**Crop monitoring robot with a camera lift**

**Who needs it, and why**
- Growers with greenhouses and row crops walk every row to judge plant height, leaf colour and pests.
- They want a battery robot that drives the rows, stops, raises two cameras and records the crop.

**Targets**
- Volume: 20 robots a year.
- Size with the lift down: at most 1,050 mm long, 780 mm wide and 1,050 mm high.
- Mass: 104 kg.
- Camera lenses: from 950 mm or lower up to at least 1,500 mm above the ground, within 25 s. They stay up if the power fails.
- Payload on the lift: 4 kg besides the cameras.
- Driving: at least 0.9 m/s, turning on the spot at the row's end, 100 mm of ground clearance.
- Standing safely on a 10° side slope with the cameras up.
- Three hours on a charge, half of them driving, at 24 V. One person changes the battery.
- The lift comes off in one piece, so that other tools can ride on the base.

**Environment and safety**
- Rain, irrigation spray, dust and wet soil.
- An emergency stop in reach from the rear and from the monitor. It must work without software.
- A dead robot can be pushed or towed.

**Equipment it must carry**
- Lidar, 103 mm across: one 1/4-20 screw, two 4 mm dowels 88.9 mm apart.
- 10 inch touch monitor, VESA 75.
- Two bullet network cameras with round bases, three M4 screws each on a 55 mm radius.

**Cost and making**
- Parts and labour: under 18,000 dollars a robot.
- Built by a sheet-metal and machining workshop of six people.
- No mould, die or other tool may be bought for a single piece.

The designer's answer:

**What the rows ask for**

Adding up the groups gives about 107 kg, and 111 kg with payload. That is 1,090 N, or 273 N a wheel. Three cases size the machine: turning on the spot, starting the lift from its lowest position, and standing on a slope with the cameras up.

**Raising the lenses by more than half a metre**

A fixed mast at 1,500 mm breaks the height limit. A telescopic mast could do it. About 430 mm of closed length is available above the deck, and two moving sections with 150 mm of overlap give 560 mm of travel. But it needs long sliding fits that work in dust, so special profiles or a bought sealed column. A scissor needs mostly flat bar with accurate holes, which suits the workshop and the cost aim.

Three stages, made as long as the shell allows, would reach about 1,520 mm and leave almost no reserve. I take four stages with 380 mm between end pins, working from 10° to 45°. The platform rises 4 × 380 × (sin 45° − sin 10°) = 811 mm, and the lenses go from 862 to 1,672 mm. The price is a fourth set of pivots and a harder pull at the start.

**Starting a flat scissor**

A horizontal actuator pulls the lowest rear pins forward. A diagonal one would have better leverage, but a folded stage is only 66 mm high between pins and the actuator's gearbox is 52 mm thick.

The platform group, the payload and half the arms weigh 7 + 4 + 6.8 = 17.8 kg. At 10° the pull is 4 × cot 10° = 22.7 times that weight, so 4.0 kN, and I estimate 4.6 kN with friction. The actuator is rated at 6 kN. Folding to 5° would double the pull and overload it. The slider moves 105.5 mm at 5 mm/s, which takes 21 s. The screw locks itself, so the lift stays up without power. When lowered, the inner arms rest on polyurethane buffers and the screw is unloaded.

The arms are 34.9 × 15.9 mm bars of 6061 aluminium. The lowest inner arm sees about 66 N m at its bored middle: over 2,790 mm³ that is 24 MPa. The lowest crossing carries about 4 kN a side on a 16 mm composite bush, or 23 MPa. Most pivots are stainless sleeves whose 12 mm pilots take the shear, so the M8 screws only clamp.

**Turning on the spot without steering**

Car-type steering can't turn on the spot. Two driven wheels with castors can, but the castors carry weight that then gives no traction, and they dig into soft soil. So four fixed wheels are driven separately and the robot skids round.

With a friction of 0.8 and a rolling loss of 0.1, each wheel needs (0.8 × 273 × 300/294 + 0.1 × 273) N × 0.165 m = 41 N m. A 400 W motor with a 50:1 gearhead gives 50 N m rated and 70 N m peak. At 60 rpm the robot does 1.04 m/s. Opposite motors end 16 mm apart, so their length sets the frame's width.

The gearhead should turn the wheel and not carry it. The axle runs in two 6205 bearings 68 mm apart in a turned aluminium housing. The wheel's middle lies 6.5 mm outside the outer bearing's, so wheel load and side scrub put about 0.8 kN on that bearing, far below its rating of about 14 kN. Two 6 mm pegs drive the rim with 1.6 kN each at peak torque. The seal runs on a hardened sleeve with a flange that throws soil off.

**Bodywork without tools**

A moulded shell would look smoother, but its mould is ruled out and would have to be paid off over very few robots. Frame, shell, console and lift frames are therefore laser-cut and folded: frame and lift frames mostly from S235 steel of 1.5 to 3.4 mm, shell, panels and console from 5052 aluminium of 1.5 to 1.9 mm. Inside bend radii equal the thickness, and screw holes stay out of the bends. Threads in sheet come mostly from press nuts. Arms, blocks and bumper posts are cut from stock sizes. Shafts, sleeves and housings are turned.

Steel keeps the welding and the material cheap, but costs mass. The shell alone, about 0.62 m² × 1.9 mm, would weigh 9.2 kg in steel; in aluminium of the same gauge it weighs 3.2 kg. Aluminium saves another 2.3 kg in the panels and 3.4 kg in the console, whose welding it makes dearer.

**Power and a dry console**

The 25.6 V, 30 Ah pack lies across the frame between the wheels. The tyres leave 270 mm between them, so the 200 mm wide pack slides out through a side door. Two runners hold it off the floor. Driving takes about 300 W with the electronics and released brakes, standing about 95 W. Half and half, 768 Wh lasts some 3.9 h.

The base is vented through foam filters and drained, not sealed. Its drivers and reserve battery are sealed units. Computer, router and the 12 V fuses sit in the console under a welded hood, with a gasketed hatch in its right wall. One central screw clamps the lidar through a metal riser, and foam rings seal round it. A clamp screwed to the monitor's VESA holes draws its bezel onto a gasket.

Two stop buttons, one at the rear and one on the console, each open two circuits. One drops the motor contactor and the drivers' first safety input. The other closes the brakes, stops the lift and drops the second input. A key releases the brakes for pushing. With an empty main battery it would only work from a charger, so a reserve battery of 1.5 Ah, on the floor beside the rear driver, feeds it too. It charges from the main one, and a diode keeps it from flowing back.

The camera cable climbs the arms in clips and crosses each joint near the pivot's axis.

**Building and servicing**

The welded frame takes the four finished drive units first, since a gearhead's flange can't pass the frame's hole. Drivers, reserve battery, switchgear and main battery follow, then shell, panels and bumper. Two T-slot rails on the deck carry console and lift. The lift base is screwed down, the scissor rolls in from behind, and the actuator, top frame and cameras complete it. The wheels go on last. Removing the lift takes six screws and two plugs; it weighs about 30 kg. Board and switchgear are reached behind the rear panel.

**Check against the brief**

Size: met, at 930 × 696 × 945 mm lowered. Mass: missed, at about 107 kg against 104; with shell, panels and console in steel it would be 119 kg. The other 3 kg, and the weight of the scanner and the arms' guard asked for below, must be sought in robot frame and the lift's top frame, where aluminium makes the welding dearer and the strength has to be worked out first. The lift base stays steel, as it takes the actuator's 6 kN. Lens heights: met, 862 to 1,672 mm. Lifting time: met at rated speed, 21 s. Holding without power: met by the self-locking screw. Payload of 4 kg: met by calculation; the friction is to be tested. Speed: met, 1.04 m/s. Ground clearance: met, 118 mm.

Turning on the spot: met on even ground with equal wheel loads, with only a sixth in hand. The axles are rigid. If the robot rocks onto two wheels, each needs about 83 N m, which is above the peak, and it must turn in an arc. Are the buyer's row ends level enough? If not, one axle must pivot, and the side slope has to be worked out again.

Side slope: met by calculation. The centre of gravity is about 0.5 m up with the cameras raised, and half the track is 0.294 m, so it tips near 30°. Running time: to be tested. Battery change by one person: met, as the pack weighs 6.8 kg and slides out, but from the left only. Removable lift: provided, to be tested; the two rearmost screws lie 64 mm under the stop bar and need a short key. Stops: provided, to be tested. Pushing and towing: provided, to be tested. With an empty main battery the reserve one, when full, holds the four brakes open for 1.5 Ah / 1.2 A = 1.25 h. Rain, spray, dust and wet soil: to be tested, above all in the vented base. Equipment interfaces: met, with a 1/4-20 screw and two 4 mm dowels 88.9 mm apart for the lidar, VESA 75 for the monitor, and three M4 screws on a 55 mm radius for each camera.

Cost: not costed. Folded sheet, stock bar and the absence of special tools serve it; the aluminium and the reserve battery add to it. Parts and hours have to be added up against the 18,000 dollars before release, and the hours also against 20 robots a year from six people.

One more trade-off and two hazards remain. The actuator has only 1.5 mm of stroke left at the top, so both limit switches are set on each robot. And the lift stands in the lidar's view to the rear. Someone could be hit there, so guarding the rear is missed: a safety scanner must open both stop circuits. Its field has to be worked out from the stopping distance and the crop beside the robot, and so do its mount and the relay that joins it to the circuits; it adds cost and takes some of the 120 mm of length in hand. The lift's bare arms close to 30 mm and can crush a hand: they need a guard, such as a bellows, whose mass and folded size are still to be worked out.

The model that follows has neither the rear scanner, the arms' guard nor the lighter robot frame and top frame yet. I won't release it until these are in, and the buyer has answered on the row ends.

design.py (build123d, millimetres) builds the pieces and their assembly, and ends with product, the parts list, where each made piece names the folder of its shop programs. Its other words: bodies: what moves as one, the first standing still; joins: how the copies of a body hold; joints: a tree, each at 0 in the pose drawn; loops: pins that close a linkage; couples: gears, screws, belts and cables; rolls: how it runs on the floor; cables: drawn only; order: each copy with the way it comes from, and how far; show: about six seconds of the product at work; along: threaded on before the wire is fixed; bends: pressed aside as the other moves; yearly: how many are made in a year; spec: the ratings, loads, sizes and flows of such a product; drives: what moves each axis; tools: tool points with their payload; unit: two parts of one bought reducer or screw. Part 1 of 4:

FILE: design.py
"""Crop monitoring robot: skid-steered base, console, four-stage scissor lift and two cameras. The nose points to -y, the robot's left is +x."""

import functools
import math
from collections import defaultdict

from build123d import *


# Sheet gauges; every inside bend radius is one thickness
THIN, SHEET, STOUT, HEAVY, PLATE = 1.52, 1.9, 2.66, 3.42, 4.76
CLEAR = {3: 3.4, 4: 4.5, 5: 5.5, 6: 6.6, 8: 8.2}  # holes for screws
CLINCH = {4: (5.4, 7.9, 2), 5: (6.4, 8.7, 2), 6: (8.7, 11, 4)}  # press nuts: hole, body, height
PITCH = {3: 0.5, 4: 0.7, 5: 0.8, 6: 1, 8: 1.25}
BUSH_HOLE, GLAND_D, GLAND_HOLE, STUD_D, STUD_L = 20, 12, 12.2, 4, 12  # snap bush, cable glands, press studs
LEAD, GRIP = 0.5, 0.02  # lead-in chamfer; a dowel's or key's seat is this much under its size

# Wheels, 13 x 4.00-6
WHEELBASE, WHEEL_X, TYRE_R, TYRE_W, LUGS = 600, 294, 165, 104, 14
BEAD_R, RIM_R, RIM_W = 76.2, 86, 102
WHEEL_PCD, WHEEL_SCREWS, SPIGOT_D, DISC_T = 44, 5, 20, 3
CAP_D, PEG, PEG_HOLES = 58, (6, 16), (6.1, 6.4)  # two pegs drive the rim, with 1.6 kN each at the 70 N m peak; their holes in rim and cap

# Shell
SHELL_FRONT, SHELL_REAR, DECK_Z = -398, 431, 396
HULL_X, SHOULDER, WAIST_Z, SKIRT, SKIRT_ANGLE = 216, 30, 282, 144, 15
SKIRT_X = HULL_X - SKIRT * math.sin(math.radians(SKIRT_ANGLE))
SKIRT_Z = WAIST_Z - SKIRT * math.cos(math.radians(SKIRT_ANGLE))
CHIN = 30  # the skirt's front edge falls back by this
ARCH_TOP, ARCH_HALF, ARCH_WIDE = 21, 27, 49
HATCH_Y, HATCH_TOP, HATCH_HALF, HATCH_WIDE = 10, 9, 95, 135
FRONT_SCREW, FRONT_HOLE = (-344, 322), (-344, 332)  # set back to clear the tab's bend
SKIRT_SCREW = (-354, -120)  # along and up the skirt; it closes the hole that the shell hangs by for coating
SIDE_SCREW_Z, SIDE_SCREW_PITCH = 302, 144
REAR_SCREWS = [(381, 316), (410, 316)]
DECK_SCREW = (150, 345)
TYPE_PLATE, TYPE_PLATE_Y = (80, 36, 0.61), -56
DECK_GLANDS, DECK_SOCKET, SOCKET_D = [(78, -195), (-78, -195), (-45, -195)], (-55, -140), 20  # the glands stand under the console

# Frame
FRAME_X, FRAME_Y, FLOOR_Z, FRAME_FLANGE = 165, 356, 120, 65
FRAME_TOP, FRAME_IN, FLOOR_TOP = DECK_Z - SHEET, FRAME_X - HEAVY, FLOOR_Z + STOUT
MOTOR_HOLE, MOTOR_NOTCH, BAY_HALF, SILL_Z, BAY_TOP = 63, (22, 44), 103, 135, 272
DOOR_HALF, DOOR_LOW, DOOR_TOP, DOOR_FLANGE, DOOR_SCREW_Y, DOOR_SCREW_ZS = 121, 118, 288, 13, 112, (145, 235)
DOOR_FOAM, DOOR_STANDOFF = 5, (7.1, 7)  # a door stops on its standoffs, with its gasket squeezed by 28 %
DOOR_X = FRAME_IN + DOOR_STANDOFF[1]
SIDE_VENT_Y, SIDE_VENT_Z, FILTER = 200, 355, (120, 48, 6)
BRACKET_L, BRACKET_Z, BRACKET_DROP = 170, 322, 30

# Nose
NOSE_Y, NOSE_HALF, CORNER_X, PANEL_X, PANEL_TOP = -FRAME_Y - SHEET, 140, 117, 209, 393
NOSE_SCREW_X, NOSE_SCREW_ZS = 128, (185, 356)
LOUVRE, LOUVRE_X, LOUVRE_Z, LOUVRE_PITCH, LOUVRES = (42, 3), 168, 331, 11.5, 7
LAMP, LAMP_Z, LAMP_PITCH, LAMP_SCREW_X = (94, 44, 20), 310, 65, 20
BUTTON, BUTTON_D = (59, 355), 19

# Rear panel
REAR_Y, STOP_AT, RELEASE_AT, ISOLATOR_AT, CHARGE_AT, STOP_HOLE = 426, (0, 335), (0, 265), (-85, 300), (85, 300), 22.3
SHROUD_X, SHROUD_Z = 141, 219

# Bumper
TUBE_D, POST_D, TUBE_WALL, TUBE_BEND_R, TUBE_SWEEP = 20.637, 19.05, 1.5, 62, 20  # stock tube, 13/16 and 3/4 inch
BUMPER_Y, BUMPER_Z, BUMPER_RISE, BUMPER_X = -453, 173, 69, 69
BAR_HALF, BAR_TIP, HORN_START, HORN_STRAIGHT, HORN_TIP = 140, 52, 38, 74, 44
FOOT, FOOT_PITCH = (62, 24), 40
COPE_EAR = 6  # a coped tube starts this far from the axis of the one it meets; the weld fills the rest
STAY_L = NOSE_Y - PLATE - BUMPER_Y

# Deck rails: 30 x 18 profile with an 8 mm T-slot
RAIL_X, RAIL_W, RAIL_H, RAIL_FRONT, RAIL_REAR = 120, 30, 18, -358, 378
SLOT_W, SLOT_LIP, SLOT_DEEP, SLOT_ROOM = 8.2, 4.5, 12.2, 20
RAIL_SCREW_YS = (-280, -150, 150, 280)
MOUNT_Z = DECK_Z + RAIL_H

# Wheel drive, measured outward from the frame's side
FLANGE_D, FLANGE_SQUARE, FLANGE_T, HOUSING_SCREWS = 119, 94, 10, (78, 70)
FLANGE_DOWEL, FLANGE_DOWEL_AT, FLANGE_DOWEL_DEEP = (4, 10), (42, 21), 7.5
BELL_D, BELL_BORE, BELL_L, CONE_END, NOSE_D, HOUSING_L = 92, 82, 51, 64, 66, 143
GEAR_FACE, GEAR_PILOT, GEAR_PCD, GEAR_FLANGE_T, GEAR_D, GEAR_SHAFT = 35, 50, 70, 8, 60, 14  # 60 mm servo gearhead flange
GEAR_TAP, PILOT_L, WEB_BORE = 10.5, 4, 44
GEAR_BACK, MOTOR_BACK, BRAKE_BACK, ENCODER_BACK, GEAR_RATIO = -25, -113, -142, -157, 50
GEAR_SHAFT_L, MOTOR_SOCKETS = 35, {"Motor stator": (-69, 16, 41), "Motor brake": (-128, 10, 38), "Motor encoder": (-149, 10, 34)}  # along, across, out from the axis
BEARING_BORE, BEARING_D, BEARING_W, BEARING_RING = 25, 52, 15, 33.6  # 6205
INNER_SEAT, OUTER_SEAT, SEAL_SEAT, SEAL_D, SEAL_W = 47, 115, 135, 35, 7
BORE_GROOVE, SHAFT_GROOVE = (55, 2.15), (23.9, 1.3)  # DIN 472 52 x 2, DIN 471 25 x 1.2
AXLE_START, HUB_START, HUB_FACE, HUB_D, SPIGOT_L = 43, 145.5, 156, 60, 7
WEAR_BORE, WEAR_START, WEAR_LEAD, SLINGER = 32, 132, 2.5, (62, 1.5)  # the seal runs on a sleeve, whose flange turns 1 before the housing's mouth
AXLE_SHOULDER = WEAR_BORE + 2 * GRIP
AXLE_BORE_END, KEY, KEY_L, KEY_Z, KEYWAY_END, RELIEF_D = 77, 5, 25, 56, 71, 6  # DIN 6885 key 5 x 5
SPACER_D, SPACER_BORE, HOUSING_SPACER_BORE, SPACER_LAND = 31, 25.2, 46, (31.8, 8)
SEAT_D, SHANK_D, WAIST_D = BEARING_D + 0.01, BEARING_BORE + 0.01, 24.6  # H7: the outer rings push in by hand; k5 under the outer bearing, j5 under the inner one
SPACER_L = OUTER_SEAT - INNER_SEAT - BEARING_W

# Electrics in the base
BATTERY, BATTERY_PLUG_X, BATTERY_PLAY, PAD = (300, 200, 100), 128, 1, (90, 40, 25)  # each door squeezes its pad by 26 %
RUNNER, RUNNER_WALL, RUNNER_Y, RUNNER_END = 12.7, 1.2, 70, FRAME_IN - 2  # stock square tube: the pack slides in over the sill, and stands clear of the floor
BATTERY_Z = FLOOR_TOP + RUNNER
HANDLE, HANDLE_Z = (120, 12, 20), 76  # the pack's carrying strap, at the left door
STRAP_W, STRAP_FOOT, STRAP_SCREWS = 140, 24, (110, 234)
STRAP_H = RUNNER + BATTERY[2] + BATTERY_PLAY + SHEET
DRIVER, DRIVER_Y, DRIVER_SCREWS, EAR_T = (150, 100, 36), 195, (130, 70), 3
RESERVE, RESERVE_AT = (50, 90, 75), (-118, DRIVER_Y)  # feeds the brake release when the main battery is empty
GEAR_PLATE_Y, GEAR_PLATE_Z, GEAR_PLATE_H, GEAR_PLATE_LIP = 236, 312, 146, 18  # the switchgear faces the opening behind the rear panel
BOARD, BOARD_AT, BOARD_SCREWS, STANDOFF_L, STANDOFF_D = (130, 90, 1.6), (62, 18), (120, 80), 8, 4.2
BOARD_PLUGS = {  # on the board, from its middle
    "supply": (-44, 36), "contactor": (-24, 36), "stop": (-6, 36), "rear driver": (14, 36), "console stop": (29, 36), "lift supply": (46, 36), "driver stop": (-13, 27),
    "start": (-49, -36), "lamps": (-38, -36), "front driver": (-25, -36), "computer": (-11, -36), "lift sensors": (7, -36), "charger": (24, -36), "lift motor": (42, -36),
}
EAR_PITCH = 70
SWITCHGEAR = {"Main fuse": (3, -52, 90), "Branch fuses": (88, -52, 90), "Converter": (-88, 28, 90), "Contactor": (-25, 22, 0), "Distribution block": (-80, -45, 90)}  # on the plate: right, up, turn

# Console
CONSOLE_X, CONSOLE_FRONT, CONSOLE_BACK, CONSOLE_TOP, CONSOLE_CUT = 165, -395, -168, 657, (33, 28)
CONSOLE_H = CONSOLE_TOP - MOUNT_Z
RETURN_W, RETURN_LIFT, HOOD_SCREW_X, HOOD_SCREW_ZS = 30, 7, 148, (115, 215)  # a driver passes over the lift base
SILL_BACK, CHASSIS_X, CHASSIS_SCREW_YS = -345, 160, (-320, -200)
DISPLAY, DISPLAY_BODY, DISPLAY_GLASS, DISPLAY_Z = (228, 165, 4), (212, 150, 36), (204, 142), 148
VESA, CLAMP_W, CLAMP_H = 75, 232, 100  # VESA 75
FOAM, RISER_FOAM = (3, 2), (1.5, 1)  # seals, free and squeezed
HATCH_FOAM, HATCH_STANDOFF = 5, (7.1, 5)  # the hatch stops on its standoffs, with its gasket squeezed by 30 %
ROOF_LIP, ROOF_SEAL = (8, 14), (266, 8)  # a drip edge behind the back wall
SERVICE, SERVICE_AT, SERVICE_RIM = (140, 100), (-268, 95), 16  # in the right wall, away from the lift: fuses and plugs are reached through this opening
CONSOLE_STOP = (-292, 205)  # in the right wall, 619 above the floor
WINDOW, WINDOW_HOLE, WINDOW_Z = (146, 32, 1.5), (128, 22), 33
DEPTH_CAMERA, DEPTH_SCREW_X = (124, 29, 26), 47.5
DEPTH_BACK = CONSOLE_FRONT + THIN + 0.5 + DEPTH_CAMERA[2]
BOX_SCREW_Y, BOX_SCREW_PITCH, BOX_Z, CORNER_HOLE = -233, 32, 198, (-180, 227)
LIDAR_Y, LIDAR_D, LIDAR_H, LIDAR_BANDS = -290, 103, 70, (18, 53)
RISER_D, RISER_H, RISER_GROOVE, RISER_FOOT = 104, 21, (9, 2, 101), (107, 4)
RISER_LAND_D = 72  # roof and lidar are clamped on a land each, with a gasket round it
LIDAR_Z = CONSOLE_TOP + RISER_H + 2 * RISER_FOAM[1]
LIDAR_SCREW_HOLE, LIDAR_DOWELS, LIDAR_DOWEL_D = 6.8, 88.9, 4  # 1/4-20 UNC and two dowels
ANTENNA_AT, ANTENNA_D, ANTENNA_H, ANTENNA_STUD = (-125, -256), 48, 26, 12
ROOF_GLAND, NETWORK_SOCKET, NETWORK_D = (-50, -200), (70, 30), 16
VENT_Z, VENT_HOOD = 206, (140, 16, 40)
COMPUTER, COMPUTER_Y, COMPUTER_SCREWS = (170, 110, 52), -280, (184, 80)
SWITCH_AT, FUSE_AT, UNIT_PITCH = (-142, -260), (-112, 95), 40  # just inside the hatch: the network switch on the floor, the fuse block on the back wall
FUSE_BLOCK, SWITCH, INTERFACE, ROUTER, SPLITTER = (30, 90, 28), (32, 100, 64), (70, 56, 24), (74, 60, 25), (80, 60, 26)

# Scissor
ARM_L, ARM_W, ARM_T, ARM_X, STAGES = 380, 34.925, 15.875, 132, 4  # stock flat bar, 1 3/8 x 5/8 inch
ARM_ANGLE, LOW_ANGLE, HIGH_ANGLE, PIVOT_Y = 25.3, 10, 45, -75
SPAN, RISE = ARM_L * math.cos(math.radians(ARM_ANGLE)), ARM_L * math.sin(math.radians(ARM_ANGLE))
LOW_SPAN, HIGH_SPAN = ARM_L * math.cos(math.radians(LOW_ANGLE)), ARM_L * math.cos(math.radians(HIGH_ANGLE))
BUSH_BORE, BUSH_D, BUSH_L, BUSH_FLANGE, BUSH_LEAD, PLAY, JOURNAL_D = 16, 18, 12, (24, 1), 1, 0.2, 15.95
SLEEVE_L, SLEEVE_HEAD, SLEEVE_AF, WASHER_D = 17.3, 4, 22.225, 24
COLLAR_D, COLLAR_T, COLLAR_SPIGOT, COLLAR_BORE = 26, 1.5, (BUSH_D + 0.05, 4), 16.2  # thrust faces on the arms' backs at the scissor's feet
PILOT_SEAT, PILOT_HOLE, SLEEVE_PILOT, SEAT_DEEP = 12, 12.2, (11.95, 6), 4.6  # a pilot takes each pivot's shear
DOWEL_D, DOWEL_L, DOWEL_DEEP, DOWEL_OFFSET = 5, 12, 12.5, 20
ARM_CLIP, CROSSBAR_CLIP, CLIP_ACCESS, CLIP_TAP = (95, 5), (-35, 2), 11, 9  # where the camera cable is held
BUFFER, BUFFER_AT, BUFFER_STUD, BUFFER_TAP = (15, 30.5), -35, 10, 11.5  # the lowered inner arms rest on each other, 30 apart
TAB_X = ARM_X - ARM_T - SHEET  # inner face of the crossbars' tabs and of the pivot washers
INNER_X = TAB_X - PLAY - BUSH_FLANGE[1]  # outer face of the inner arms
ARM_LANE = INNER_X - ARM_T / 2  # their middle
CROSSBAR_H, CROSSBAR_Y, CROSSBAR_DEEP, CROSSBAR_FLANGES, CROSSBAR_TAB = 45, 21.5, 27, (110, 90), 35
CROSSBAR_HOLE, CROSSBAR_PITCH = 19, 45

# Lift frames
TRACK_X, TRACK_H, TRACK_LIP_X = 157.5, 40, 138  # inside of the channels
ROLLER_D, ROLLER_W = 39.2, 17
ROLLER_X = ARM_X + BUSH_FLANGE[1] + PLAY
CLIP_X, CLIP_GROOVE, AXLE_END = ROLLER_X + ROLLER_W + BUSH_FLANGE[1] + PLAY, (15.2, 1.1), 155  # DIN 471 16 x 1
SIDE_PAD_D, SIDE_PAD_STEM, SIDE_PAD_SEAT, SIDE_PLAY = 26, (8.08, 8), (8, 9), 0.3  # wider than the webs' holes that it passes, and faced to suit the welded frame
SIDE_PAD_T = TRACK_X - SIDE_PLAY - AXLE_END
FOOT_H, FOOT_WALL, FOOT_R, FOOT_W, FOOT_YS = 57.15, 3, 6, 76, (101, 340)
BASE_FRONT, BASE_REAR, BASE_X = -96, 378, TRACK_X + STOUT
FRONT_FOOT_Y, FOOT_TOP, KEY_HOLE = BASE_FRONT + FOOT_H / 2, MOUNT_Z + FOOT_H, 13
FOOT_SCREW_BACK = 13  # the front foot's screws stand behind its middle, where a driver passes the base pins
FRONT_FOOT_HOLES, FOOT_HOLE_X, FOOT_HOLES, FOOT_SLOT = [(147, 23, 8), (147, 40, 6)], 141, [(12, 7), (27, 9)], (137, 28, 30, 7)
FORK_PLAY, FORK_HOLE, BASE_PIN_HEAD = 0.25, 16.2, (22, 3)  # the play on each side, before the lugs are coated
FORK_XS = (INNER_X - ARM_T - COLLAR_T - FORK_PLAY - PLATE, 127)  # inner faces of a base pivot's two lugs
PIN_SPACER_L = FORK_XS[1] - FORK_PLAY - BUSH_FLANGE[1] - INNER_X
BASE_PIN_GRIP = FORK_XS[1] + PLATE + PLAY - FORK_XS[0]
BASE_PIN_L = BASE_PIN_GRIP + CLIP_GROOVE[1] + 2
PIVOT_Z = FOOT_TOP + STOUT + TRACK_H / 2
TOP_Z = PIVOT_Z + STAGES * RISE
BASE_HOLES = [(-27 + 33.5 * i, 22) for i in range(6)] + [(255, 14), (285, 14)]
TOP_HOLES = [(-78, 0, 22), (-37, 0, 20), (-14, -10, 6), (10, 0, 22), (39, 0, 22), (67, 0, 22), (95, 4, 18), (95, -11, 6), (123, 0, 22), (155, 0, 10), (288, -10, 3)]
TOP_FRONT_SMALL = [(-112, -12), (22, -12), (64, -12), (108, 12)]
TOP_FRONT, TOP_REAR, TOP_FRONT_HOLE, TOP_FRONT_PITCH, TOP_FRONT_LIP = -110, 343, 22, 41, 14
END_H, END_TAB, END_SCREW, END_X = 33, 28, 18, TRACK_X - 0.3  # room for the coats
CORNER_W, CORNER_EYE = 70, (9, 9, 10)
PLATFORM, PLATFORM_Y, PLATFORM_SCREW_X, PLATFORM_SCREW_YS = (306, 432), 114, 146.5, (-90, 30, 150)
HANGER_SCREW_Y = -66  # under the right rail; it closes the hole that the top frame hangs by for coating
PLATFORM_Z = TOP_Z + TRACK_H / 2 + SHEET
BLOCK_W, BLOCK_STOCK, BLOCK_SCREW, BLOCK_TAP = 36, 38.1, 11, 10
BLOCK_H = PLATFORM_Z - TOP_Z
PLATFORM_BUSHES, PLATFORM_CLIP, JUNCTION_Y, JUNCTION_SCREW_X = [(66, -25), (32, 140)], (-22, -56), 75, 25
TOP_AXLE_D, TOP_SPACER_D = 22.225, 23
TOP_SPACER_L = ROLLER_X - PLAY - TAB_X

# Lift drive. At 10 degrees weight and payload pull 4.0 kN, 4.6 kN with friction; the load path takes the actuator's 6 kN at 0.6 of yield
DRIVE_BAR_D, TAB_REACH, TAB_R, TAB_T, TAB_EYE = 28.575, 32, 19.5, 6, 10.2
PIN_D, PIN_HOLE, PIN_HEAD, PIN_END, CROSS_HOLE = 10, 10.2, (18, 4), 4.5, 3.2  # clevis pins ISO 2341 B
R_CLIP_D, R_CLIP_L = 2, 41
EYE_W, EYE_SLOT, EYE_FLOOR, ROD_D, ROD_FLOOR, ACTUATOR_TUBE = 28, 6.2, 12, 25, 10.5, 38
ACTUATOR_STROKE, ACTUATOR_GEAR, ACTUATOR_MOTOR_X, ACTUATOR_MOTOR, ACTUATOR_GLAND = 110, (18, 63, 52), -46, (42, 92), (-41.4, 7)
ACTUATOR_SHUT = ACTUATOR_STROKE + 170
ANCHOR_RISE, CRADLE = 6.5, 14  # the gearbox clears the front foot
LOW_RESERVE = 3  # stroke that is left when the lift is parked, for the tolerances of actuator and weldment; 1.5 are left at the top
ANCHOR_Y = PIVOT_Y + LOW_SPAN - math.sqrt((ACTUATOR_SHUT + ACTUATOR_STROKE - LOW_RESERVE + TAB_REACH) ** 2 - ANCHOR_RISE ** 2)
ANCHOR_Z = PIVOT_Z + ANCHOR_RISE
REACH, LOW_REACH, HIGH_REACH = [math.hypot(PIVOT_Y + span - ANCHOR_Y, ANCHOR_RISE) for span in (SPAN, LOW_SPAN, HIGH_SPAN)]  # anchor to drive bar
STOP_GAP, STOP_SCREWS, STOP_TAP, STOP_THREAD = 1.5, (8, 27), 11, 15
SHIM_T, SHIM_TAIL = 0.76, 15  # the stop bar is short by two shims, which are picked to suit the welded base
STOP_X = TRACK_X - SHIM_T
STOP_Y = PIVOT_Y + LOW_SPAN + ROLLER_D / 2 + STOP_GAP  # the rollers meet the stop bar here
LIMIT_X, LIMIT_D, LIMIT_L, LIMIT_STRIP_W, LIMIT_STRIP_Z = -60, 12, 50, 32, 452
HIGH_LIMIT = (PIVOT_Y + HIGH_SPAN - 8, PIVOT_Z - DRIVE_BAR_D / 2 - 2.5)  # under the drive bar: it sees the bar 8 before its middle, and is set in a slot
# The low switch sees the bar head on at 4, and is set by its thread to do so as the buffers touch. The controller then counts on 0.4, into the
# play of the actuator's pins: the parked mast stands on its buffers, and the screw is unloaded
LOW_LIMIT_Y = PIVOT_Y + LOW_SPAN + DRIVE_BAR_D / 2 + 3.9

# Rear end of the lift base, on the stop bar
BASE_END_X, BASE_END_STEP, BASE_END_SCREW, BASE_END_TAP = TRACK_LIP_X - 1, 19, (100, 9), 9

# Bridge and cameras
BRIDGE_X, BRIDGE_FRONT, BRIDGE_REAR, BRIDGE_H, BEAM_H, BRIDGE_FOOT = 88, 20, 174, 161, 48, 28
BRIDGE_Z, BRIDGE_SCREW_X, BRIDGE_SCREW_YS = PLATFORM_Z + PLATE, 71, (40, 154)
LEG_HOLES = (26, 52, 6)  # three, one above the other
CLIMATE_AT, CLIMATE_PITCH, CLIMATE_REACH = (32, 143), 56, 60  # behind the bridge, in free air
CAMERA_Y, CAMERA_Z, CAMERA_REACH, CAMERA_TILT = 88, 86, 102, 4
CAMERA_R, CAMERA_BASE_R, CAMERA_TAIL, CAMERA_SEAM, CAMERA_FACE = 40, 63, 19, 14, 129
CAMERA_SCREWS = [(0, 55), (0, -55), (-55, 0)]  # forward, across

X, Y, Z = Vector(1, 0, 0), Vector(0, 1, 0), Vector(0, 0, 1)
UP, DOWN = (Align.CENTER, Align.CENTER, Align.MIN), (Align.CENTER, Align.CENTER, Align.MAX)
CUT, SIDES = Mode.SUBTRACT, (1, -1)


# ---------------------------------------------------------------- sketches that several pieces use
def outline(*points):
    """A polygon; a third number rounds that corner."""
    with BuildSketch() as sketch:
        with BuildLine():
            Polyline(*[p[:2] for p in points], close=True)
        make_face()
        for p in points:
            if len(p) > 2:
                fillet(sketch.vertices().sort_by_distance((p[0], p[1], 0))[0], p[2])
    face = sketch.face()
    return face if face.normal_at().Z > 0 else -face


def folded(t, *points):
    """Section of folded sheet: the metal lies to the left of the line through the points."""
    ways = [(Vector(b) - Vector(a)).normalized() for a, b in zip(points, points[1:])]
    line, back = [], []
    for p, before, after in zip(points, ways[:1] + ways, ways + ways[-1:]):
        q = Vector(p) + Z.cross(before + after) * (t / (1 + before.dot(after)))
        turn = before.cross(after).Z
        radii = [(), ()] if abs(turn) < 1e-9 else [(2 * t,), (t,)] if turn > 0 else [(t,), (2 * t,)]
        line.append((*p, *radii[0]))
        back.append((q.X, q.Y, *radii[1]))
    return outline(*line, *reversed(back))


def both(*half):
    """The points of one half, and their mirror images on the way back."""
    return [*half, *[(-p[0], *p[1:]) for p in reversed(half)]]


def section(*points):
    """A half section (radius, z), ready to revolve about z."""
    return Plane.XZ * outline(*points)


def channel(t):
    """Section of a lift channel, open toward -x, about its middle height."""
    high = TRACK_H / 2 + t
    return folded(t, (TRACK_LIP_X, -high), (TRACK_X + t, -high), (TRACK_X + t, high), (TRACK_LIP_X, high))


HULL = both((SKIRT_X, SKIRT_Z), (HULL_X, WAIST_Z), (HULL_X, DECK_Z - SHOULDER), (HULL_X - SHOULDER, DECK_Z))
HOOD = [(CONSOLE_X - CONSOLE_CUT[0], CONSOLE_FRONT), (CONSOLE_X, CONSOLE_FRONT + CONSOLE_CUT[1]), (CONSOLE_X, CONSOLE_BACK)]
SIDE_SCREWS = [(HATCH_Y + s * SIDE_SCREW_PITCH / 2, SIDE_SCREW_Z) for s in SIDES]
NOSE_SCREWS = [(s * NOSE_SCREW_X, z) for s in SIDES for z in NOSE_SCREW_ZS]
BUMPER_SCREWS = [(s * BUMPER_X + k * FOOT_PITCH / 2, BUMPER_Z) for s in SIDES for k in SIDES]
DOOR_SCREWS = [(s * DOOR_SCREW_Y, z) for s in SIDES for z in DOOR_SCREW_ZS]
HOOD_SCREWS = [(s * HOOD_SCREW_X, z) for s in SIDES for z in HOOD_SCREW_ZS]
BOX_SCREWS = [(BOX_SCREW_Y + s * BOX_SCREW_PITCH / 2, BOX_Z) for s in SIDES]
BOX_HOLES, DEPTH_HOLES, JUNCTION_HOLES = [[(s * x, 0) for s in SIDES] for x in (BOX_SCREW_PITCH / 2, DEPTH_SCREW_X, JUNCTION_SCREW_X)]
SERVICE_SCREWS = [(k * (SERVICE[0] + SERVICE_RIM) / 2, s * (SERVICE[1] + SERVICE_RIM) / 2) for k in (-1, 0, 1) for s in (-1, 0, 1) if k or s]
UNIT_HOLES = [(0, s * UNIT_PITCH / 2) for s in SIDES]
SWITCH_SCREWS, FUSE_SCREWS, RESERVE_SCREWS = [[(a + x, b + y) for x, y in UNIT_HOLES] for a, b in (SWITCH_AT, FUSE_AT, RESERVE_AT)]
BASE_END_SCREWS = [(s * BASE_END_SCREW[0], BASE_END_SCREW[1]) for s in SIDES]
BAY = both((BAY_HALF, SILL_Z, 3), (BAY_HALF, BAY_TOP, 12))
FLANGE_DOWELS = [(s * FLANGE_DOWEL_AT[0], s * FLANGE_DOWEL_AT[1]) for s in SIDES]
ARM_CLIPS = [(-s * ARM_CLIP[0], s * ARM_CLIP[1]) for s in SIDES]
CLIMATE_SCREWS = [(CLIMATE_AT[0] + s * CLIMATE_PITCH / 2, CLIMATE_AT[1]) for s in SIDES]
BRIDGE_SCREWS = [(s * BRIDGE_SCREW_X, y) for s in SIDES for y in BRIDGE_SCREW_YS]
BLOCK_SCREWS = [(s * ARM_LANE, PIVOT_Y + k * BLOCK_SCREW) for s in SIDES for k in SIDES]
PLATFORM_SCREWS = [(s * PLATFORM_SCREW_X, y) for s in SIDES for y in PLATFORM_SCREW_YS]


def corners(size, centre=(0, 0)):
    return [(centre[0] + a * size[0] / 2, centre[1] + b * size[1] / 2) for a in SIDES for b in SIDES]


def ring_of(d, count, start=0):
    return [(d / 2 * math.cos(math.radians(a)), d / 2 * math.sin(math.radians(a))) for a in (start + 360 * i / count for i in range(count))]


def ears(x=0, y=0, turn=0):
    return [(x + a, y + b) for a, b in ring_of(EAR_PITCH, 2, turn + 90)]


WHEEL_PEGS = ring_of(WHEEL_PCD, WHEEL_SCREWS, 180 / WHEEL_SCREWS)[1::2]  # midway between screws
FLOOR_SCREWS = [*corners(STRAP_SCREWS), *RESERVE_SCREWS, *[p for s in SIDES for p in corners(DRIVER_SCREWS, (0, s * DRIVER_Y))]]


# ---------------------------------------------------------------- frame
def make_frame_pan():
    top = FRAME_TOP - 2 * HEAVY
    with BuildPart() as pan:
        extrude(Plane.YZ * folded(STOUT, (-FRAME_Y, top), (-FRAME_Y, FLOOR_Z), (FRAME_Y, FLOOR_Z), (FRAME_Y, top)), FRAME_IN, both=True)
        with BuildSketch(Plane.XZ.offset(FRAME_Y)):  # front wall
            with Locations((0, 290)):
                RectangleRounded(200, 160, 12)
            with Locations(*NOSE_SCREWS):
                Circle(CLINCH[5][0] / 2)
            with Locations(*BUMPER_SCREWS):
                Circle(CLINCH[6][0] / 2)
        extrude(amount=-STOUT, mode=CUT)
        with BuildSketch(Plane.XZ.offset(-FRAME_Y)):  # rear wall, open before the switchgear
            with Locations((0, 300)):
                RectangleRounded(270, 152, 8)
        extrude(amount=STOUT, mode=CUT)
        with BuildSketch(Plane.XY.offset(FLOOR_Z)):
            with Locations(*FLOOR_SCREWS):  # strap, drivers and reserve battery are screwed from below
                Circle(CLEAR[4] / 2)
            with Locations((0, WHEELBASE / 2), (0, -WHEELBASE / 2)):
                Circle(4)  # drains
        extrude(amount=STOUT, mode=CUT)
    return pan.part


def make_frame_side():
    with BuildPart() as side:
        extrude(Plane.XZ * folded(HEAVY, (FRAME_X, FLOOR_Z), (FRAME_X, FRAME_TOP), (FRAME_X - FRAME_FLANGE, FRAME_TOP)), FRAME_Y, both=True)
        with BuildSketch(Plane.YZ.offset(FRAME_IN)):
            add(outline(*BAY))  # battery and drivers pass here, over a sill that the door seals on
            with Locations(*DOOR_SCREWS):
                Circle(DOOR_STANDOFF[0] / 2)
            with Locations((WHEELBASE / 2, TYRE_R), (-WHEELBASE / 2, TYRE_R)):
                Circle(MOTOR_HOLE / 2)
                RectangleRounded(*MOTOR_NOTCH, 4, align=(Align.CENTER, Align.MIN))  # the motor's sockets pass here
                with Locations(*FLANGE_DOWELS):
                    Circle(FLANGE_DOWEL[0] / 2 + 0.1)
                with GridLocations(*HOUSING_SCREWS, 2, 2):
                    Circle(CLINCH[6][0] / 2)
            with Locations((SIDE_VENT_Y, SIDE_VENT_Z), (-SIDE_VENT_Y, SIDE_VENT_Z)):
                with GridLocations(12, 0, 9, 1):
                    SlotOverall(30, 4, rotation=90)  # air from the louvres
        extrude(amount=HEAVY, mode=CUT)
        with BuildSketch(Plane.XY.offset(FRAME_TOP)):
            with Locations(*[(RAIL_X, y) for y in RAIL_SCREW_YS]):
                Circle(CLINCH[4][0] / 2)
            with Locations(*[(DECK_SCREW[0], s * DECK_SCREW[1]) for s in SIDES]):
                Circle(CLINCH[5][0] / 2)
        extrude(amount=-HEAVY, mode=CUT)
    return side.part


def make_switch_shroud():
    """Keeps spray from the switches between the frame's rear wall and the rear panel."""
    with BuildPart() as shroud:
        extrude(Plane.XZ.offset(-FRAME_Y) * folded(THIN, *both((-SHROUD_X, FRAME_TOP - 0.5), (-SHROUD_X, SHROUD_Z))), FRAME_Y + SHEET + 0.5 - REAR_Y)
    return shroud.part


def make_shell_bracket():
    reach = HULL_X - SHEET - FRAME_X
    with BuildPart() as bracket:
        extrude(Plane.XZ * folded(SHEET, (reach, -BRACKET_DROP), (reach, 0), (0, 0)), BRACKET_L / 2, both=True)
        with BuildSketch(Plane.YZ.offset(reach)):
            with Locations(*[(y - HATCH_Y, z - BRACKET_Z) for y, z in SIDE_SCREWS]):
                Circle(CLINCH[5][0] / 2)
        extrude(amount=-SHEET, mode=CUT)
    return bracket.part


def make_battery_door():
    """Its inside lies on z = 0, y is up. The flanges keep its long edges straight on the gasket."""
    with BuildPart() as door:
        extrude(Plane.YZ * folded(STOUT, (DOOR_LOW, DOOR_FLANGE), (DOOR_LOW, 0), (DOOR_TOP, 0), (DOOR_TOP, DOOR_FLANGE)), DOOR_HALF, both=True)
        fillet(door.edges().filter_by(Axis.Y).group_by(Axis.Z)[-1], 3)
        with Locations(*DOOR_SCREWS):
            Hole(CLEAR[5] / 2)
    return door.part


def make_door_gasket():
    """Soft closed-cell sponge in one ring, stuck on the door's inside."""
    bend = 2 * STOUT + LEAD
    with BuildPart() as gasket:
        with BuildSketch():
            add(outline(*both((DOOR_HALF, DOOR_LOW + bend, 3), (DOOR_HALF, DOOR_TOP - bend, 3))))
            add(outline(*BAY), mode=CUT)
            with Locations(*DOOR_SCREWS):
                Circle(DOOR_STANDOFF[0] / 2 + 0.2, mode=CUT)
        extrude(amount=-DOOR_FOAM)
    return gasket.part


def make_vent_filter():
    """Open-cell foam, stuck on by its rim over a row of the frame's vents."""
    with BuildPart() as mat:
        with BuildSketch():
            RectangleRounded(*FILTER[:2], 4)
        extrude(amount=FILTER[2])
    return mat.part


def make_battery_runner():
    with BuildPart() as runner:
        with BuildSketch(Plane.YZ):
            RectangleRounded(RUNNER, RUNNER, 2 * RUNNER_WALL)
            RectangleRounded(RUNNER - 2 * RUNNER_WALL, RUNNER - 2 * RUNNER_WALL, RUNNER_WALL, mode=CUT)
        extrude(amount=RUNNER_END, both=True)
    return runner.part


def make_battery_strap():
    """A tunnel that the battery slides into from the left; the loom lies on top."""
    half = BATTERY[1] / 2 + BATTERY_PLAY + SHEET
    with BuildPart() as strap:
        extrude(Plane.YZ * folded(SHEET, *both((half + STRAP_FOOT, SHEET), (half, SHEET), (half, STRAP_H))), STRAP_W / 2, both=True)
        with Locations(*corners(STRAP_SCREWS)):
            Hole(CLINCH[4][0] / 2)
    return strap.part


def make_switchgear_plate():
    """Its face lies on z = 0 and looks rearward, y is up. It is welded between the frame's sides and braces them at the rear axle."""
    half = GEAR_PLATE_H / 2
    with BuildPart() as plate:
        extrude(Plane.YZ * folded(THIN, *both((half, -GEAR_PLATE_LIP), (half, 0))), FRAME_IN, both=True)
        with Locations(*corners(BOARD_SCREWS, BOARD_AT)):
            Hole(STANDOFF_D / 2)
        with Locations(*[p for place in SWITCHGEAR.values() for p in ears(*place)]):
            Hole(CLINCH[4][0] / 2)
        with BuildSketch(Plane.XZ.offset(half)):  # for the loom's ties
            with Locations((0, 7 - GEAR_PLATE_LIP)):
                with GridLocations(20, 0, 15, 1):
                    SlotOverall(7, 3, rotation=90)
        extrude(amount=-THIN, mode=CUT)
    return plate.part


def make_battery_pad():
    with BuildPart() as pad:
        with BuildSketch():
            RectangleRounded(*PAD[:2], 4)
        extrude(amount=PAD[2])
    return pad.part


def make_main_board():
    with BuildPart() as board:
        with BuildSketch():
            Rectangle(*BOARD[:2])
            with Locations(*corners(BOARD_SCREWS)):
                Circle(3.2 / 2, mode=CUT)
        extrude(amount=BOARD[2])
    return board.part


# ---------------------------------------------------------------- shell and panels
@functools.cache
def make_shell():
    lean = math.radians(SKIRT_ANGLE)
    with BuildPart() as shell:
        extrude(Plane.XZ.offset(-SHELL_REAR) * folded(SHEET, *HULL), SHELL_REAR - SHELL_FRONT)
        for s in SIDES:
            waist = (s * HULL_X, 0, WAIST_Z)
            with BuildSketch(Plane(waist, Y, X)):  # upright wall: tops of the arches and of the hatch
                with Locations((WHEELBASE / 2, 0), (-WHEELBASE / 2, 0)):
                    add(outline(*both((ARCH_HALF, -2), (ARCH_HALF, ARCH_TOP, ARCH_TOP - 2))))
                with Locations((HATCH_Y, 0)):
                    add(outline(*both((HATCH_HALF, -2), (HATCH_HALF, HATCH_TOP, 6))))
                with Locations(*[(y, z - WAIST_Z) for y, z in (FRONT_SCREW, *SIDE_SCREWS, *REAR_SCREWS)]):
                    Circle(CLEAR[5] / 2)
                with Locations((FRONT_HOLE[0], FRONT_HOLE[1] - WAIST_Z)):
                    Circle(CLEAR[3] / 2)
            extrude(amount=5, both=True, mode=CUT)
            with BuildSketch(Plane(waist, Y, (math.cos(lean), 0, -s * math.sin(lean)))):  # skirt
                with Locations((WHEELBASE / 2, 0), (-WHEELBASE / 2, 0)):
                    add(outline(*both((ARCH_WIDE, -SKIRT - 1), (ARCH_WIDE, -70, 20), (ARCH_HALF, -8, 10), (ARCH_HALF, 1))))
                with Locations((HATCH_Y, 0)):
                    add(outline(*both((HATCH_WIDE, -SKIRT - 1), (HATCH_WIDE, -40, 20), (HATCH_HALF, -5, 4), (HATCH_HALF, 1))))
                add(outline((SHELL_FRONT, -3), (SHELL_FRONT - 5, -3), (SHELL_FRONT - 5, -SKIRT), (SHELL_FRONT + CHIN, -SKIRT)))
                with Locations(SKIRT_SCREW):
                    Circle(CLEAR[4] / 2)
            extrude(amount=5, both=True, mode=CUT)
        with BuildSketch(Plane.XY.offset(DECK_Z)):
            with Locations(*corners((2 * DECK_SCREW[0], 2 * DECK_SCREW[1]))):
                Circle(CLEAR[5] / 2)
            with Locations(*[(s * RAIL_X, y) for s in SIDES for y in RAIL_SCREW_YS]):
                Circle(CLEAR[4] / 2)
            with Locations(*DECK_GLANDS):
                Circle(GLAND_HOLE / 2)
            with Locations(DECK_SOCKET):
                Circle(SOCKET_D / 2 + 0.2)
        extrude(amount=-SHEET, mode=CUT)
    return shell.part


def make_type_plate():
    with BuildPart() as plate:
        with BuildSketch():
            RectangleRounded(*TYPE_PLATE[:2], 2)
        extrude(amount=TYPE_PLATE[2])
    return plate.part


def make_nose_panel():
    with BuildPart() as panel:
        with BuildSketch():
            add(outline(*both((NOSE_HALF, SKIRT_Z, 3), (NOSE_HALF, PANEL_TOP, 3))))
            with Locations(*NOSE_SCREWS):
                Circle(CLEAR[5] / 2, mode=CUT)
            with Locations(*BUMPER_SCREWS):
                Circle(CLEAR[6] / 2, mode=CUT)
            with Locations((LAMP_SCREW_X, LAMP_Z), (-LAMP_SCREW_X, LAMP_Z)):
                Circle(CLEAR[4] / 2, mode=CUT)
            with Locations((0, LAMP_Z)):
                Circle(6, mode=CUT)  # for the lamps' lead
            with Locations(BUTTON):
                Circle(BUTTON_D / 2 + 0.2, mode=CUT)
        extrude(amount=SHEET)
    return panel.part


PANEL_EDGE = [(PANEL_X, WAIST_Z - 10), (PANEL_X, DECK_Z - SHOULDER + 3), (HULL_X - SHOULDER - 1, PANEL_TOP)]  # inside the shell


def make_corner_panel(side):
    """Its back lies on y = 0; a tab takes the shell's front screw."""
    y, z = FRONT_SCREW[0] - NOSE_Y, FRONT_SCREW[1]
    with BuildPart() as panel:
        with BuildSketch(Plane.XZ):
            add(outline((CORNER_X + 9, SKIRT_Z), (SKIRT_X - 3, SKIRT_Z), *PANEL_EDGE, (CORNER_X, PANEL_TOP), (CORNER_X, SKIRT_Z + 40)))
            with Locations((LOUVRE_X, LOUVRE_Z)):
                with GridLocations(0, LOUVRE_PITCH, 1, LOUVRES):
                    SlotOverall(*LOUVRE, mode=CUT)
            with Locations(*[(NOSE_SCREW_X, high) for high in NOSE_SCREW_ZS]):
                Circle(CLEAR[5] / 2, mode=CUT)
        extrude(amount=SHEET)
        extrude(Plane.XY.offset(z) * folded(SHEET, (PANEL_X - 5, -SHEET), (HULL_X - SHEET, -SHEET), (HULL_X - SHEET, y + 11)), 20, both=True)
        with Locations(Plane((HULL_X - SHEET, y, z), z_dir=X)):
            Hole(CLINCH[5][0] / 2, SHEET)
        if side < 0:
            mirror(about=Plane.YZ, mode=Mode.REPLACE)
    return panel.part


def make_left_corner_panel():
    return make_corner_panel(1)


def make_right_corner_panel():
    return make_corner_panel(-1)


def make_rear_panel():
    """Its outside lies on y = 0."""
    low, half, tab = SKIRT_Z + 5, SKIRT_X - 4, REAR_SCREWS[0][0] - 11 - REAR_Y
    with BuildPart() as panel:
        extrude(Plane.XZ * outline(*both((half, low), *PANEL_EDGE)), SHEET)
        extrude(Plane.XY.offset(REAR_SCREWS[0][1]) * folded(SHEET, *both((HULL_X - SHEET, tab), (HULL_X - SHEET, 0))), 20, both=True)
        extrude(Plane.YZ * folded(SHEET, (FRAME_Y + 6 - REAR_Y, SKIRT_Z), (0, SKIRT_Z), (0, low + 5)), half - 3, both=True)
        with BuildSketch(Plane.XZ):
            with Locations(STOP_AT, RELEASE_AT, ISOLATOR_AT):
                Circle(STOP_HOLE / 2)
            with Locations(CHARGE_AT):
                Circle(SOCKET_D / 2 + 0.2)
            with Locations((LOUVRE_X, LOUVRE_Z), (-LOUVRE_X, LOUVRE_Z)):
                with GridLocations(0, LOUVRE_PITCH, 1, LOUVRES):
                    SlotOverall(*LOUVRE)
        extrude(amount=SHEET, mode=CUT)
        with BuildSketch(Plane.YZ):
            with Locations(*[(y - REAR_Y, z) for y, z in REAR_SCREWS]):
                Circle(CLINCH[5][0] / 2)
        extrude(amount=HULL_X, both=True, mode=CUT)
    return panel.part


def make_deck_rail():
    """Lies along y from its front end."""
    floor = RAIL_H - SLOT_DEEP
    with BuildPart() as rail:
        extrude(Plane.XZ * outline(*RAIL_SECTION), RAIL_FRONT - RAIL_REAR)
        with Locations(*[(0, y - RAIL_FRONT, floor) for y in RAIL_SCREW_YS]):
            Hole(CLEAR[4] / 2, floor)
    return rail.part


RAIL_SECTION = both((SLOT_ROOM / 2, RAIL_H - SLOT_DEEP, 1), (SLOT_ROOM / 2, RAIL_H - SLOT_LIP, 1), (SLOT_W / 2, RAIL_H - SLOT_LIP, 0.5), (SLOT_W / 2, RAIL_H, 0.5), (RAIL_W / 2, RAIL_H, 2), (RAIL_W / 2, 0, 2))


# ---------------------------------------------------------------- bumper
def swept_end(x, tip):
    """Where a tube that runs along +x to x ends, after it has swept back."""
    a = math.radians(TUBE_SWEEP)
    bent = Vector(x + TUBE_BEND_R * math.sin(a), TUBE_BEND_R * (1 - math.cos(a)))
    return bent, bent + Vector(math.cos(a), math.sin(a)) * tip


def bumper_tube(straight, tip, both_ends):
    bent, end = swept_end(straight, tip)
    with BuildPart() as tube:
        with BuildLine() as path:
            Line((0, 0), (straight, 0))
            TangentArc((straight, 0), bent, tangent=(1, 0))
            Line(bent, end)
        with BuildSketch(Plane.YZ):
            Circle(TUBE_D / 2)
            Circle(TUBE_D / 2 - TUBE_WALL, mode=CUT)
        sweep(path=path.line)
        if both_ends:
            mirror(about=Plane.YZ)
    return tube.part


def make_bumper_bar():
    return bumper_tube(BAR_HALF, BAR_TIP, True)


def make_bumper_horn():
    return bumper_tube(HORN_STRAIGHT, HORN_TIP, False)


def make_bumper_post():
    """Lies along x, from the bar's axis to the horn's, coped to both."""
    with BuildPart() as post:
        with BuildSketch(Plane.YZ.offset(COPE_EAR)):
            Circle(POST_D / 2)
            Circle(POST_D / 2 - TUBE_WALL, mode=CUT)
        extrude(amount=BUMPER_RISE - 2 * COPE_EAR)
        with Locations((0, 0), (BUMPER_RISE, 0)):
            Cylinder(TUBE_D / 2, 2 * POST_D, mode=CUT)
    return post.part


def make_bumper_stay():
    """Lies along x from the bar's axis; coped to the bar, and cut back where the post stands."""
    with BuildPart() as stay:
        with BuildSketch(Plane.YZ.offset(COPE_EAR)):
            Circle(POST_D / 2)
            Circle(POST_D / 2 - TUBE_WALL, mode=CUT)
        extrude(amount=STAY_L - COPE_EAR)
        Cylinder(TUBE_D / 2, 2 * POST_D, mode=CUT)
        with Locations(Plane((0, 0, 0), z_dir=Y)):
            Cylinder(POST_D / 2, POST_D, align=UP, mode=CUT)
    return stay.part


def make_bumper_foot():
    with BuildPart() as foot:
        with BuildSketch():
            RectangleRounded(*FOOT, 4)
            with GridLocations(FOOT_PITCH, 0, 2, 1):
                Circle(CLEAR[6] / 2, mode=CUT)
            Circle(3, mode=CUT)  # vents the stay while it is welded
        extrude(amount=PLATE)
    return foot.part

# ---------------------------------------------------------------- wheel drive
HOUSING_OUTSIDE = [(NOSE_D / 2 - 1, HOUSING_L), (NOSE_D / 2, HOUSING_L - 1), (NOSE_D / 2, CONE_END), (BELL_D / 2, BELL_L), (BELL_D / 2, FLANGE_T), (FLANGE_D / 2, FLANGE_T), (FLANGE_D / 2, 0)]
HOUSING_BELL = [(BELL_BORE / 2 + 1, 0), (BELL_BORE / 2, 1), (BELL_BORE / 2, GEAR_FACE), (GEAR_PILOT / 2 + LEAD, GEAR_FACE), (GEAR_PILOT / 2, GEAR_FACE + LEAD), (GEAR_PILOT / 2, GEAR_FACE + PILOT_L), (WEB_BORE / 2, GEAR_FACE + PILOT_L)]
HOUSING_SEAT = [(BEARING_D / 2 + 1, HOUSING_L), (SEAT_D / 2, HOUSING_L - 1), (SEAT_D / 2, INNER_SEAT), (WEB_BORE / 2, INNER_SEAT)]
FLANGE_DOWEL_SEAT, FLANGE_DOWEL_DRILL = FLANGE_DOWEL[0] - GRIP, FLANGE_DOWEL[0] - 0.2


def make_axle_housing():
    with BuildPart() as housing:
        revolve(section(*HOUSING_OUTSIDE, *HOUSING_BELL, *reversed(HOUSING_SEAT)), Axis.Z)
        with Locations((0, 0, OUTER_SEAT + BEARING_W)):
            Cylinder(BORE_GROOVE[0] / 2, BORE_GROOVE[1], align=UP, mode=CUT)
        Box(FLANGE_SQUARE, FLANGE_SQUARE, HOUSING_L, align=UP, mode=Mode.INTERSECT)
        with Locations(*corners(HOUSING_SCREWS)):
            Cylinder(CLEAR[6] / 2, FLANGE_T, align=UP, mode=CUT)
        with Locations(*[Plane((x, y, 0), z_dir=-Z) for x, y in FLANGE_DOWELS]):
            CounterSinkHole(FLANGE_DOWEL_SEAT / 2, FLANGE_DOWEL_SEAT / 2 + 0.3, FLANGE_DOWEL_DEEP - 1, 90)
            Hole(FLANGE_DOWEL_DRILL / 2, FLANGE_DOWEL_DEEP)
        with Locations(*[(x, y, GEAR_FACE) for x, y in ring_of(GEAR_PCD, 4, 45)]):
            Cylinder(5 / 2, GEAR_TAP, align=UP, mode=CUT)
            Cylinder((5 - PITCH[5]) / 2, GEAR_TAP + 2, align=UP, mode=CUT)
    return housing.part


AXLE_SEAT_END = OUTER_SEAT + BEARING_W
AXLE_NOSE = [(BEARING_BORE / 2 - LEAD, AXLE_START), (BEARING_BORE / 2, AXLE_START + LEAD)]
AXLE_WAIST = [(BEARING_BORE / 2, INNER_SEAT + BEARING_W), (WAIST_D / 2, INNER_SEAT + BEARING_W + 1), (WAIST_D / 2, OUTER_SEAT - 1), (SHANK_D / 2, OUTER_SEAT)]
AXLE_SHANK = [(SHANK_D / 2, AXLE_SEAT_END), (AXLE_SHOULDER / 2 - LEAD, AXLE_SEAT_END), (AXLE_SHOULDER / 2, AXLE_SEAT_END + LEAD), (AXLE_SHOULDER / 2, HUB_START), (HUB_D / 2 - LEAD, HUB_START), (HUB_D / 2, HUB_START + LEAD)]
AXLE_HUB = [(SPIGOT_D / 2 - 0.05 - LEAD, HUB_FACE + SPIGOT_L), (SPIGOT_D / 2 - 0.05, HUB_FACE + SPIGOT_L - LEAD), (SPIGOT_D / 2 - 0.05, HUB_FACE), (HUB_D / 2 - LEAD, HUB_FACE), (HUB_D / 2, HUB_FACE - LEAD)]
KEYWAY_TO, PEG_SEAT = GEAR_SHAFT / 2 + 2.3, PEG[0] - GRIP


def make_wheel_axle():
    with BuildPart() as axle:
        bore = [(0, AXLE_BORE_END), (GEAR_SHAFT / 2, AXLE_BORE_END), (GEAR_SHAFT / 2, AXLE_START + LEAD), (GEAR_SHAFT / 2 + LEAD, AXLE_START)]
        revolve(section(*AXLE_NOSE, *AXLE_WAIST, *AXLE_SHANK, *reversed(AXLE_HUB), (0, HUB_FACE + SPIGOT_L), *bore), Axis.Z)
        with BuildSketch(Plane.XY.offset(INNER_SEAT)):  # circlip groove
            Circle(BEARING_BORE)
            Circle(SHAFT_GROOVE[0] / 2, mode=CUT)
        extrude(amount=-SHAFT_GROOVE[1], mode=CUT)
        with Locations((KEYWAY_TO / 2, 0, AXLE_START)):
            Box(KEYWAY_TO, KEY, KEYWAY_END - AXLE_START, align=UP, mode=CUT)
        with Locations(Plane((0, 0, KEYWAY_END), z_dir=X)):
            Cylinder(RELIEF_D / 2, BEARING_BORE, align=UP, mode=CUT)  # chip room at the keyway's end
        with Locations((0, 0, HUB_FACE)):
            with PolarLocations(WHEEL_PCD / 2, WHEEL_SCREWS):
                Hole(6 / 2, HUB_FACE - HUB_START)
            with Locations(*WHEEL_PEGS):
                CounterSinkHole(PEG_SEAT / 2, PEG_SEAT / 2 + 0.3, HUB_FACE - HUB_START, 90)
    return axle.part


def wear_sleeve_outside(land=SEAL_D):
    back = HUB_START - SLINGER[1]
    return [(land / 2 - 0.7, WEAR_START), (land / 2, WEAR_START + WEAR_LEAD), (land / 2, back), (SLINGER[0] / 2 - 0.3, back), (SLINGER[0] / 2, back + 0.3), (SLINGER[0] / 2, HUB_START)]


def wear_sleeve_bore(bore=WEAR_BORE):
    return [(bore / 2, WEAR_START), (bore / 2, HUB_START - LEAD), (bore / 2 + LEAD, HUB_START)]


def make_wear_sleeve():
    """Hardened and ground for the seal's lips. Its flange throws soil and water off before the housing's mouth."""
    with BuildPart() as sleeve:
        revolve(section(*wear_sleeve_outside(), *reversed(wear_sleeve_bore())), Axis.Z)
    return sleeve.part


def bushing(d, bore, length, edge=0.3):
    with BuildPart() as ring:
        Cylinder(d / 2, length, align=UP)
        Hole(bore / 2)
        chamfer(ring.edges().filter_by(GeomType.CIRCLE), edge)
    return ring.part


def make_bearing_spacer():
    return bushing(SPACER_D, SPACER_BORE, SPACER_L, LEAD)


HOUSING_SPACER_D, LAND_START = BEARING_D - 0.2, (SPACER_L - SPACER_LAND[1]) / 2
SPACER_MOUTH = [(HOUSING_SPACER_BORE / 2 + LEAD, 0), (HOUSING_SPACER_BORE / 2, LEAD), (HOUSING_SPACER_BORE / 2, LAND_START), (SPACER_LAND[0] / 2 + 1, LAND_START), (SPACER_LAND[0] / 2, LAND_START + 1)]


def make_housing_spacer():
    """Its land keeps the bearing spacer on the axis until the axle is in."""
    half = [(HOUSING_SPACER_D / 2, LEAD), (HOUSING_SPACER_D / 2 - LEAD, 0), *SPACER_MOUTH]
    with BuildPart() as spacer:
        revolve(section(*half, *[(r, SPACER_L - z) for r, z in reversed(half)]), Axis.Z)
    return spacer.part


def make_wheel_cap():
    with BuildPart() as cap:
        with BuildSketch():
            Circle(CAP_D / 2)
            Circle(SPIGOT_D / 2 + 0.2, mode=CUT)
            with PolarLocations(WHEEL_PCD / 2, WHEEL_SCREWS):
                Circle(CLEAR[6] / 2, mode=CUT)
            with Locations(*WHEEL_PEGS):
                Circle(PEG_HOLES[1] / 2, mode=CUT)
        extrude(amount=HEAVY)
    return cap.part


# ---------------------------------------------------------------- console; z = 0 is the top of the deck rails
def make_console_wrap():
    half = [*HOOD, (CONSOLE_X - RETURN_W, CONSOLE_BACK)]
    with BuildPart() as wrap:
        extrude(folded(THIN, *[(-x, y) for x, y in reversed(half)], *half), CONSOLE_H - THIN)
        with Locations((0, CONSOLE_BACK, 0)):
            Box(2 * (CONSOLE_X - 2 * THIN - 1), 4 * THIN, RETURN_LIFT, align=UP, mode=CUT)  # the chassis passes under the returns
        with BuildSketch(Plane.XZ.offset(-CONSOLE_FRONT)):
            with Locations((0, DISPLAY_Z)):
                RectangleRounded(DISPLAY_BODY[0] + 1, DISPLAY_BODY[1] + 1, 2)
            with Locations((0, WINDOW_Z)):
                RectangleRounded(*WINDOW_HOLE, 3)
        extrude(amount=-THIN, mode=CUT)
        with BuildSketch(Plane.XZ.offset(-CONSOLE_BACK)):
            with Locations(*HOOD_SCREWS):
                Circle(CLINCH[4][0] / 2)
        extrude(amount=THIN, mode=CUT)
        with BuildSketch(Plane.YZ):
            with Locations(*BOX_SCREWS, CORNER_HOLE):
                Circle(CLEAR[3] / 2)
        extrude(amount=CONSOLE_X, both=True, mode=CUT)
        with BuildSketch(Plane.YZ.offset(-CONSOLE_X)):  # right wall
            with Locations(CONSOLE_STOP):
                Circle(STOP_HOLE / 2)
            with Locations(SERVICE_AT):
                RectangleRounded(*SERVICE, 6)
                with Locations(*SERVICE_SCREWS):
                    Circle(HATCH_STANDOFF[0] / 2)
        extrude(amount=THIN, mode=CUT)
    return wrap.part


def make_console_roof():
    with BuildPart() as roof:
        with BuildSketch():
            add(outline(*both(*[(x, y, 2 * THIN) for x, y in HOOD])))
            with Locations((0, LIDAR_Y)):
                Circle(LIDAR_SCREW_HOLE / 2, mode=CUT)
                with GridLocations(LIDAR_DOWELS, 0, 2, 1):
                    Circle(LIDAR_DOWEL_D / 2 + 0.15, mode=CUT)
            with Locations(ANTENNA_AT):
                Circle(ANTENNA_STUD / 2 + 0.25, mode=CUT)
            with Locations(ROOF_GLAND):
                Circle(GLAND_HOLE / 2, mode=CUT)
        extrude(amount=THIN)
        lip = CONSOLE_BACK + ROOF_LIP[0]
        extrude(Plane.YZ * folded(THIN, (lip, THIN - ROOF_LIP[1]), (lip, THIN), (CONSOLE_BACK - 5, THIN)), CHASSIS_X + 1, both=True)
    return roof.part


def make_console_sill():
    tab = DEPTH_CAMERA[0] / 2
    with BuildPart() as sill:
        with BuildSketch():
            add(outline(*both(*[(x, y, 2 * THIN) for x, y in HOOD[:2]], (CONSOLE_X, SILL_BACK + THIN))))
            offset(amount=-THIN, kind=Kind.INTERSECTION)
            with Locations((0, DEPTH_BACK - THIN - 2)):
                Rectangle(2 * tab + 6, 40, align=(Align.CENTER, Align.MIN), mode=CUT)
        extrude(amount=THIN)
        extrude(Plane.YZ * folded(THIN, (DEPTH_BACK - 10, 0), (DEPTH_BACK + THIN, 0), (DEPTH_BACK + THIN, WINDOW_Z + 12)), tab, both=True)
        with BuildSketch(Plane.XZ.offset(-DEPTH_BACK)):
            with Locations((DEPTH_SCREW_X, WINDOW_Z), (-DEPTH_SCREW_X, WINDOW_Z)):
                Circle(CLEAR[4] / 2)
        extrude(amount=-THIN, mode=CUT)
    return sill.part


def make_console_chassis():
    back = CONSOLE_BACK + SHEET
    with BuildPart() as chassis:
        extrude(Plane.YZ * folded(SHEET, (SILL_BACK + 2, 0), (back, 0), (back, CONSOLE_H - THIN - FOAM[1])), CHASSIS_X, both=True)
        with Locations((0, DEPTH_BACK + THIN + 1)):
            Box(DEPTH_CAMERA[0] + 4, SILL_BACK - DEPTH_BACK + 5, SHEET, align=(Align.CENTER, Align.MIN, Align.MIN))  # fills the sill's notch
        with BuildSketch():
            with Locations(*[(s * RAIL_X, y) for s in SIDES for y in CHASSIS_SCREW_YS]):
                Circle(CLEAR[6] / 2)
            with Locations(*corners(COMPUTER_SCREWS, (0, COMPUTER_Y))):
                Circle(CLINCH[4][0] / 2)
            with Locations(*SWITCH_SCREWS):
                Circle(CLEAR[4] / 2)
            with Locations((16, CHASSIS_SCREW_YS[1])):
                with GridLocations(8, 0, 10, 1):
                    SlotOverall(36, 4, rotation=90)  # air comes in
            with Locations(*DECK_GLANDS):
                Circle(GLAND_D)
        extrude(amount=SHEET, mode=CUT)
        with BuildSketch(Plane.XZ.offset(-back)):
            with Locations(*HOOD_SCREWS, *FUSE_SCREWS):
                Circle(CLEAR[4] / 2)
            with Locations(NETWORK_SOCKET):
                Circle(NETWORK_D / 2 + 0.1)
            with Locations((0, VENT_Z)):
                with GridLocations(12, 0, 11, 1):
                    SlotOverall(30, 4, rotation=90)  # and leaves
        extrude(amount=SHEET, mode=CUT)
    return chassis.part


def hatch_outline():
    with BuildSketch() as sketch:
        RectangleRounded(SERVICE[0] + 2 * SERVICE_RIM, SERVICE[1] + 2 * SERVICE_RIM, 8)
        with Locations(*SERVICE_SCREWS):
            Circle(CLEAR[4] / 2, mode=CUT)
    return sketch.sketch


def make_console_hatch():
    with BuildPart() as hatch:
        extrude(hatch_outline(), THIN)
    return hatch.part


def make_hatch_gasket():
    """Soft closed-cell sponge in one ring, stuck on the hatch's inside."""
    with BuildPart() as gasket:
        with BuildSketch():
            add(hatch_outline())
            RectangleRounded(*SERVICE, 6, mode=CUT)
            with Locations(*SERVICE_SCREWS):
                Circle(HATCH_STANDOFF[0] / 2 + 0.2, mode=CUT)
        extrude(amount=HATCH_FOAM)
    return gasket.part


def make_vent_hood():
    """Keeps rain out of the console's upper vents; it stands on the wall at y = 0."""
    wide, deep, high = VENT_HOOD
    with BuildPart() as hood:
        extrude(Plane.YZ * folded(THIN, (deep, -high / 2), (deep, high / 2), (0, high / 2)), wide / 2, both=True)
    return hood.part


def make_display_clamp():
    """Its web is screwed to the display's back at z = 0 and draws the bezel into its gasket, until the legs bear on the console's wall."""
    leg = THIN + FOAM[1] - DISPLAY_BODY[2]
    with BuildPart() as clamp:
        extrude(Plane.XZ * folded(SHEET, *both((CLAMP_W / 2, leg), (CLAMP_W / 2, SHEET))), CLAMP_H / 2, both=True)
        with BuildSketch():
            with Locations(*corners((VESA, VESA))):
                Circle(CLEAR[4] / 2)
            RectangleRounded(56, 40, 6)  # for the plugs
        extrude(amount=SHEET, mode=CUT)
    return clamp.part
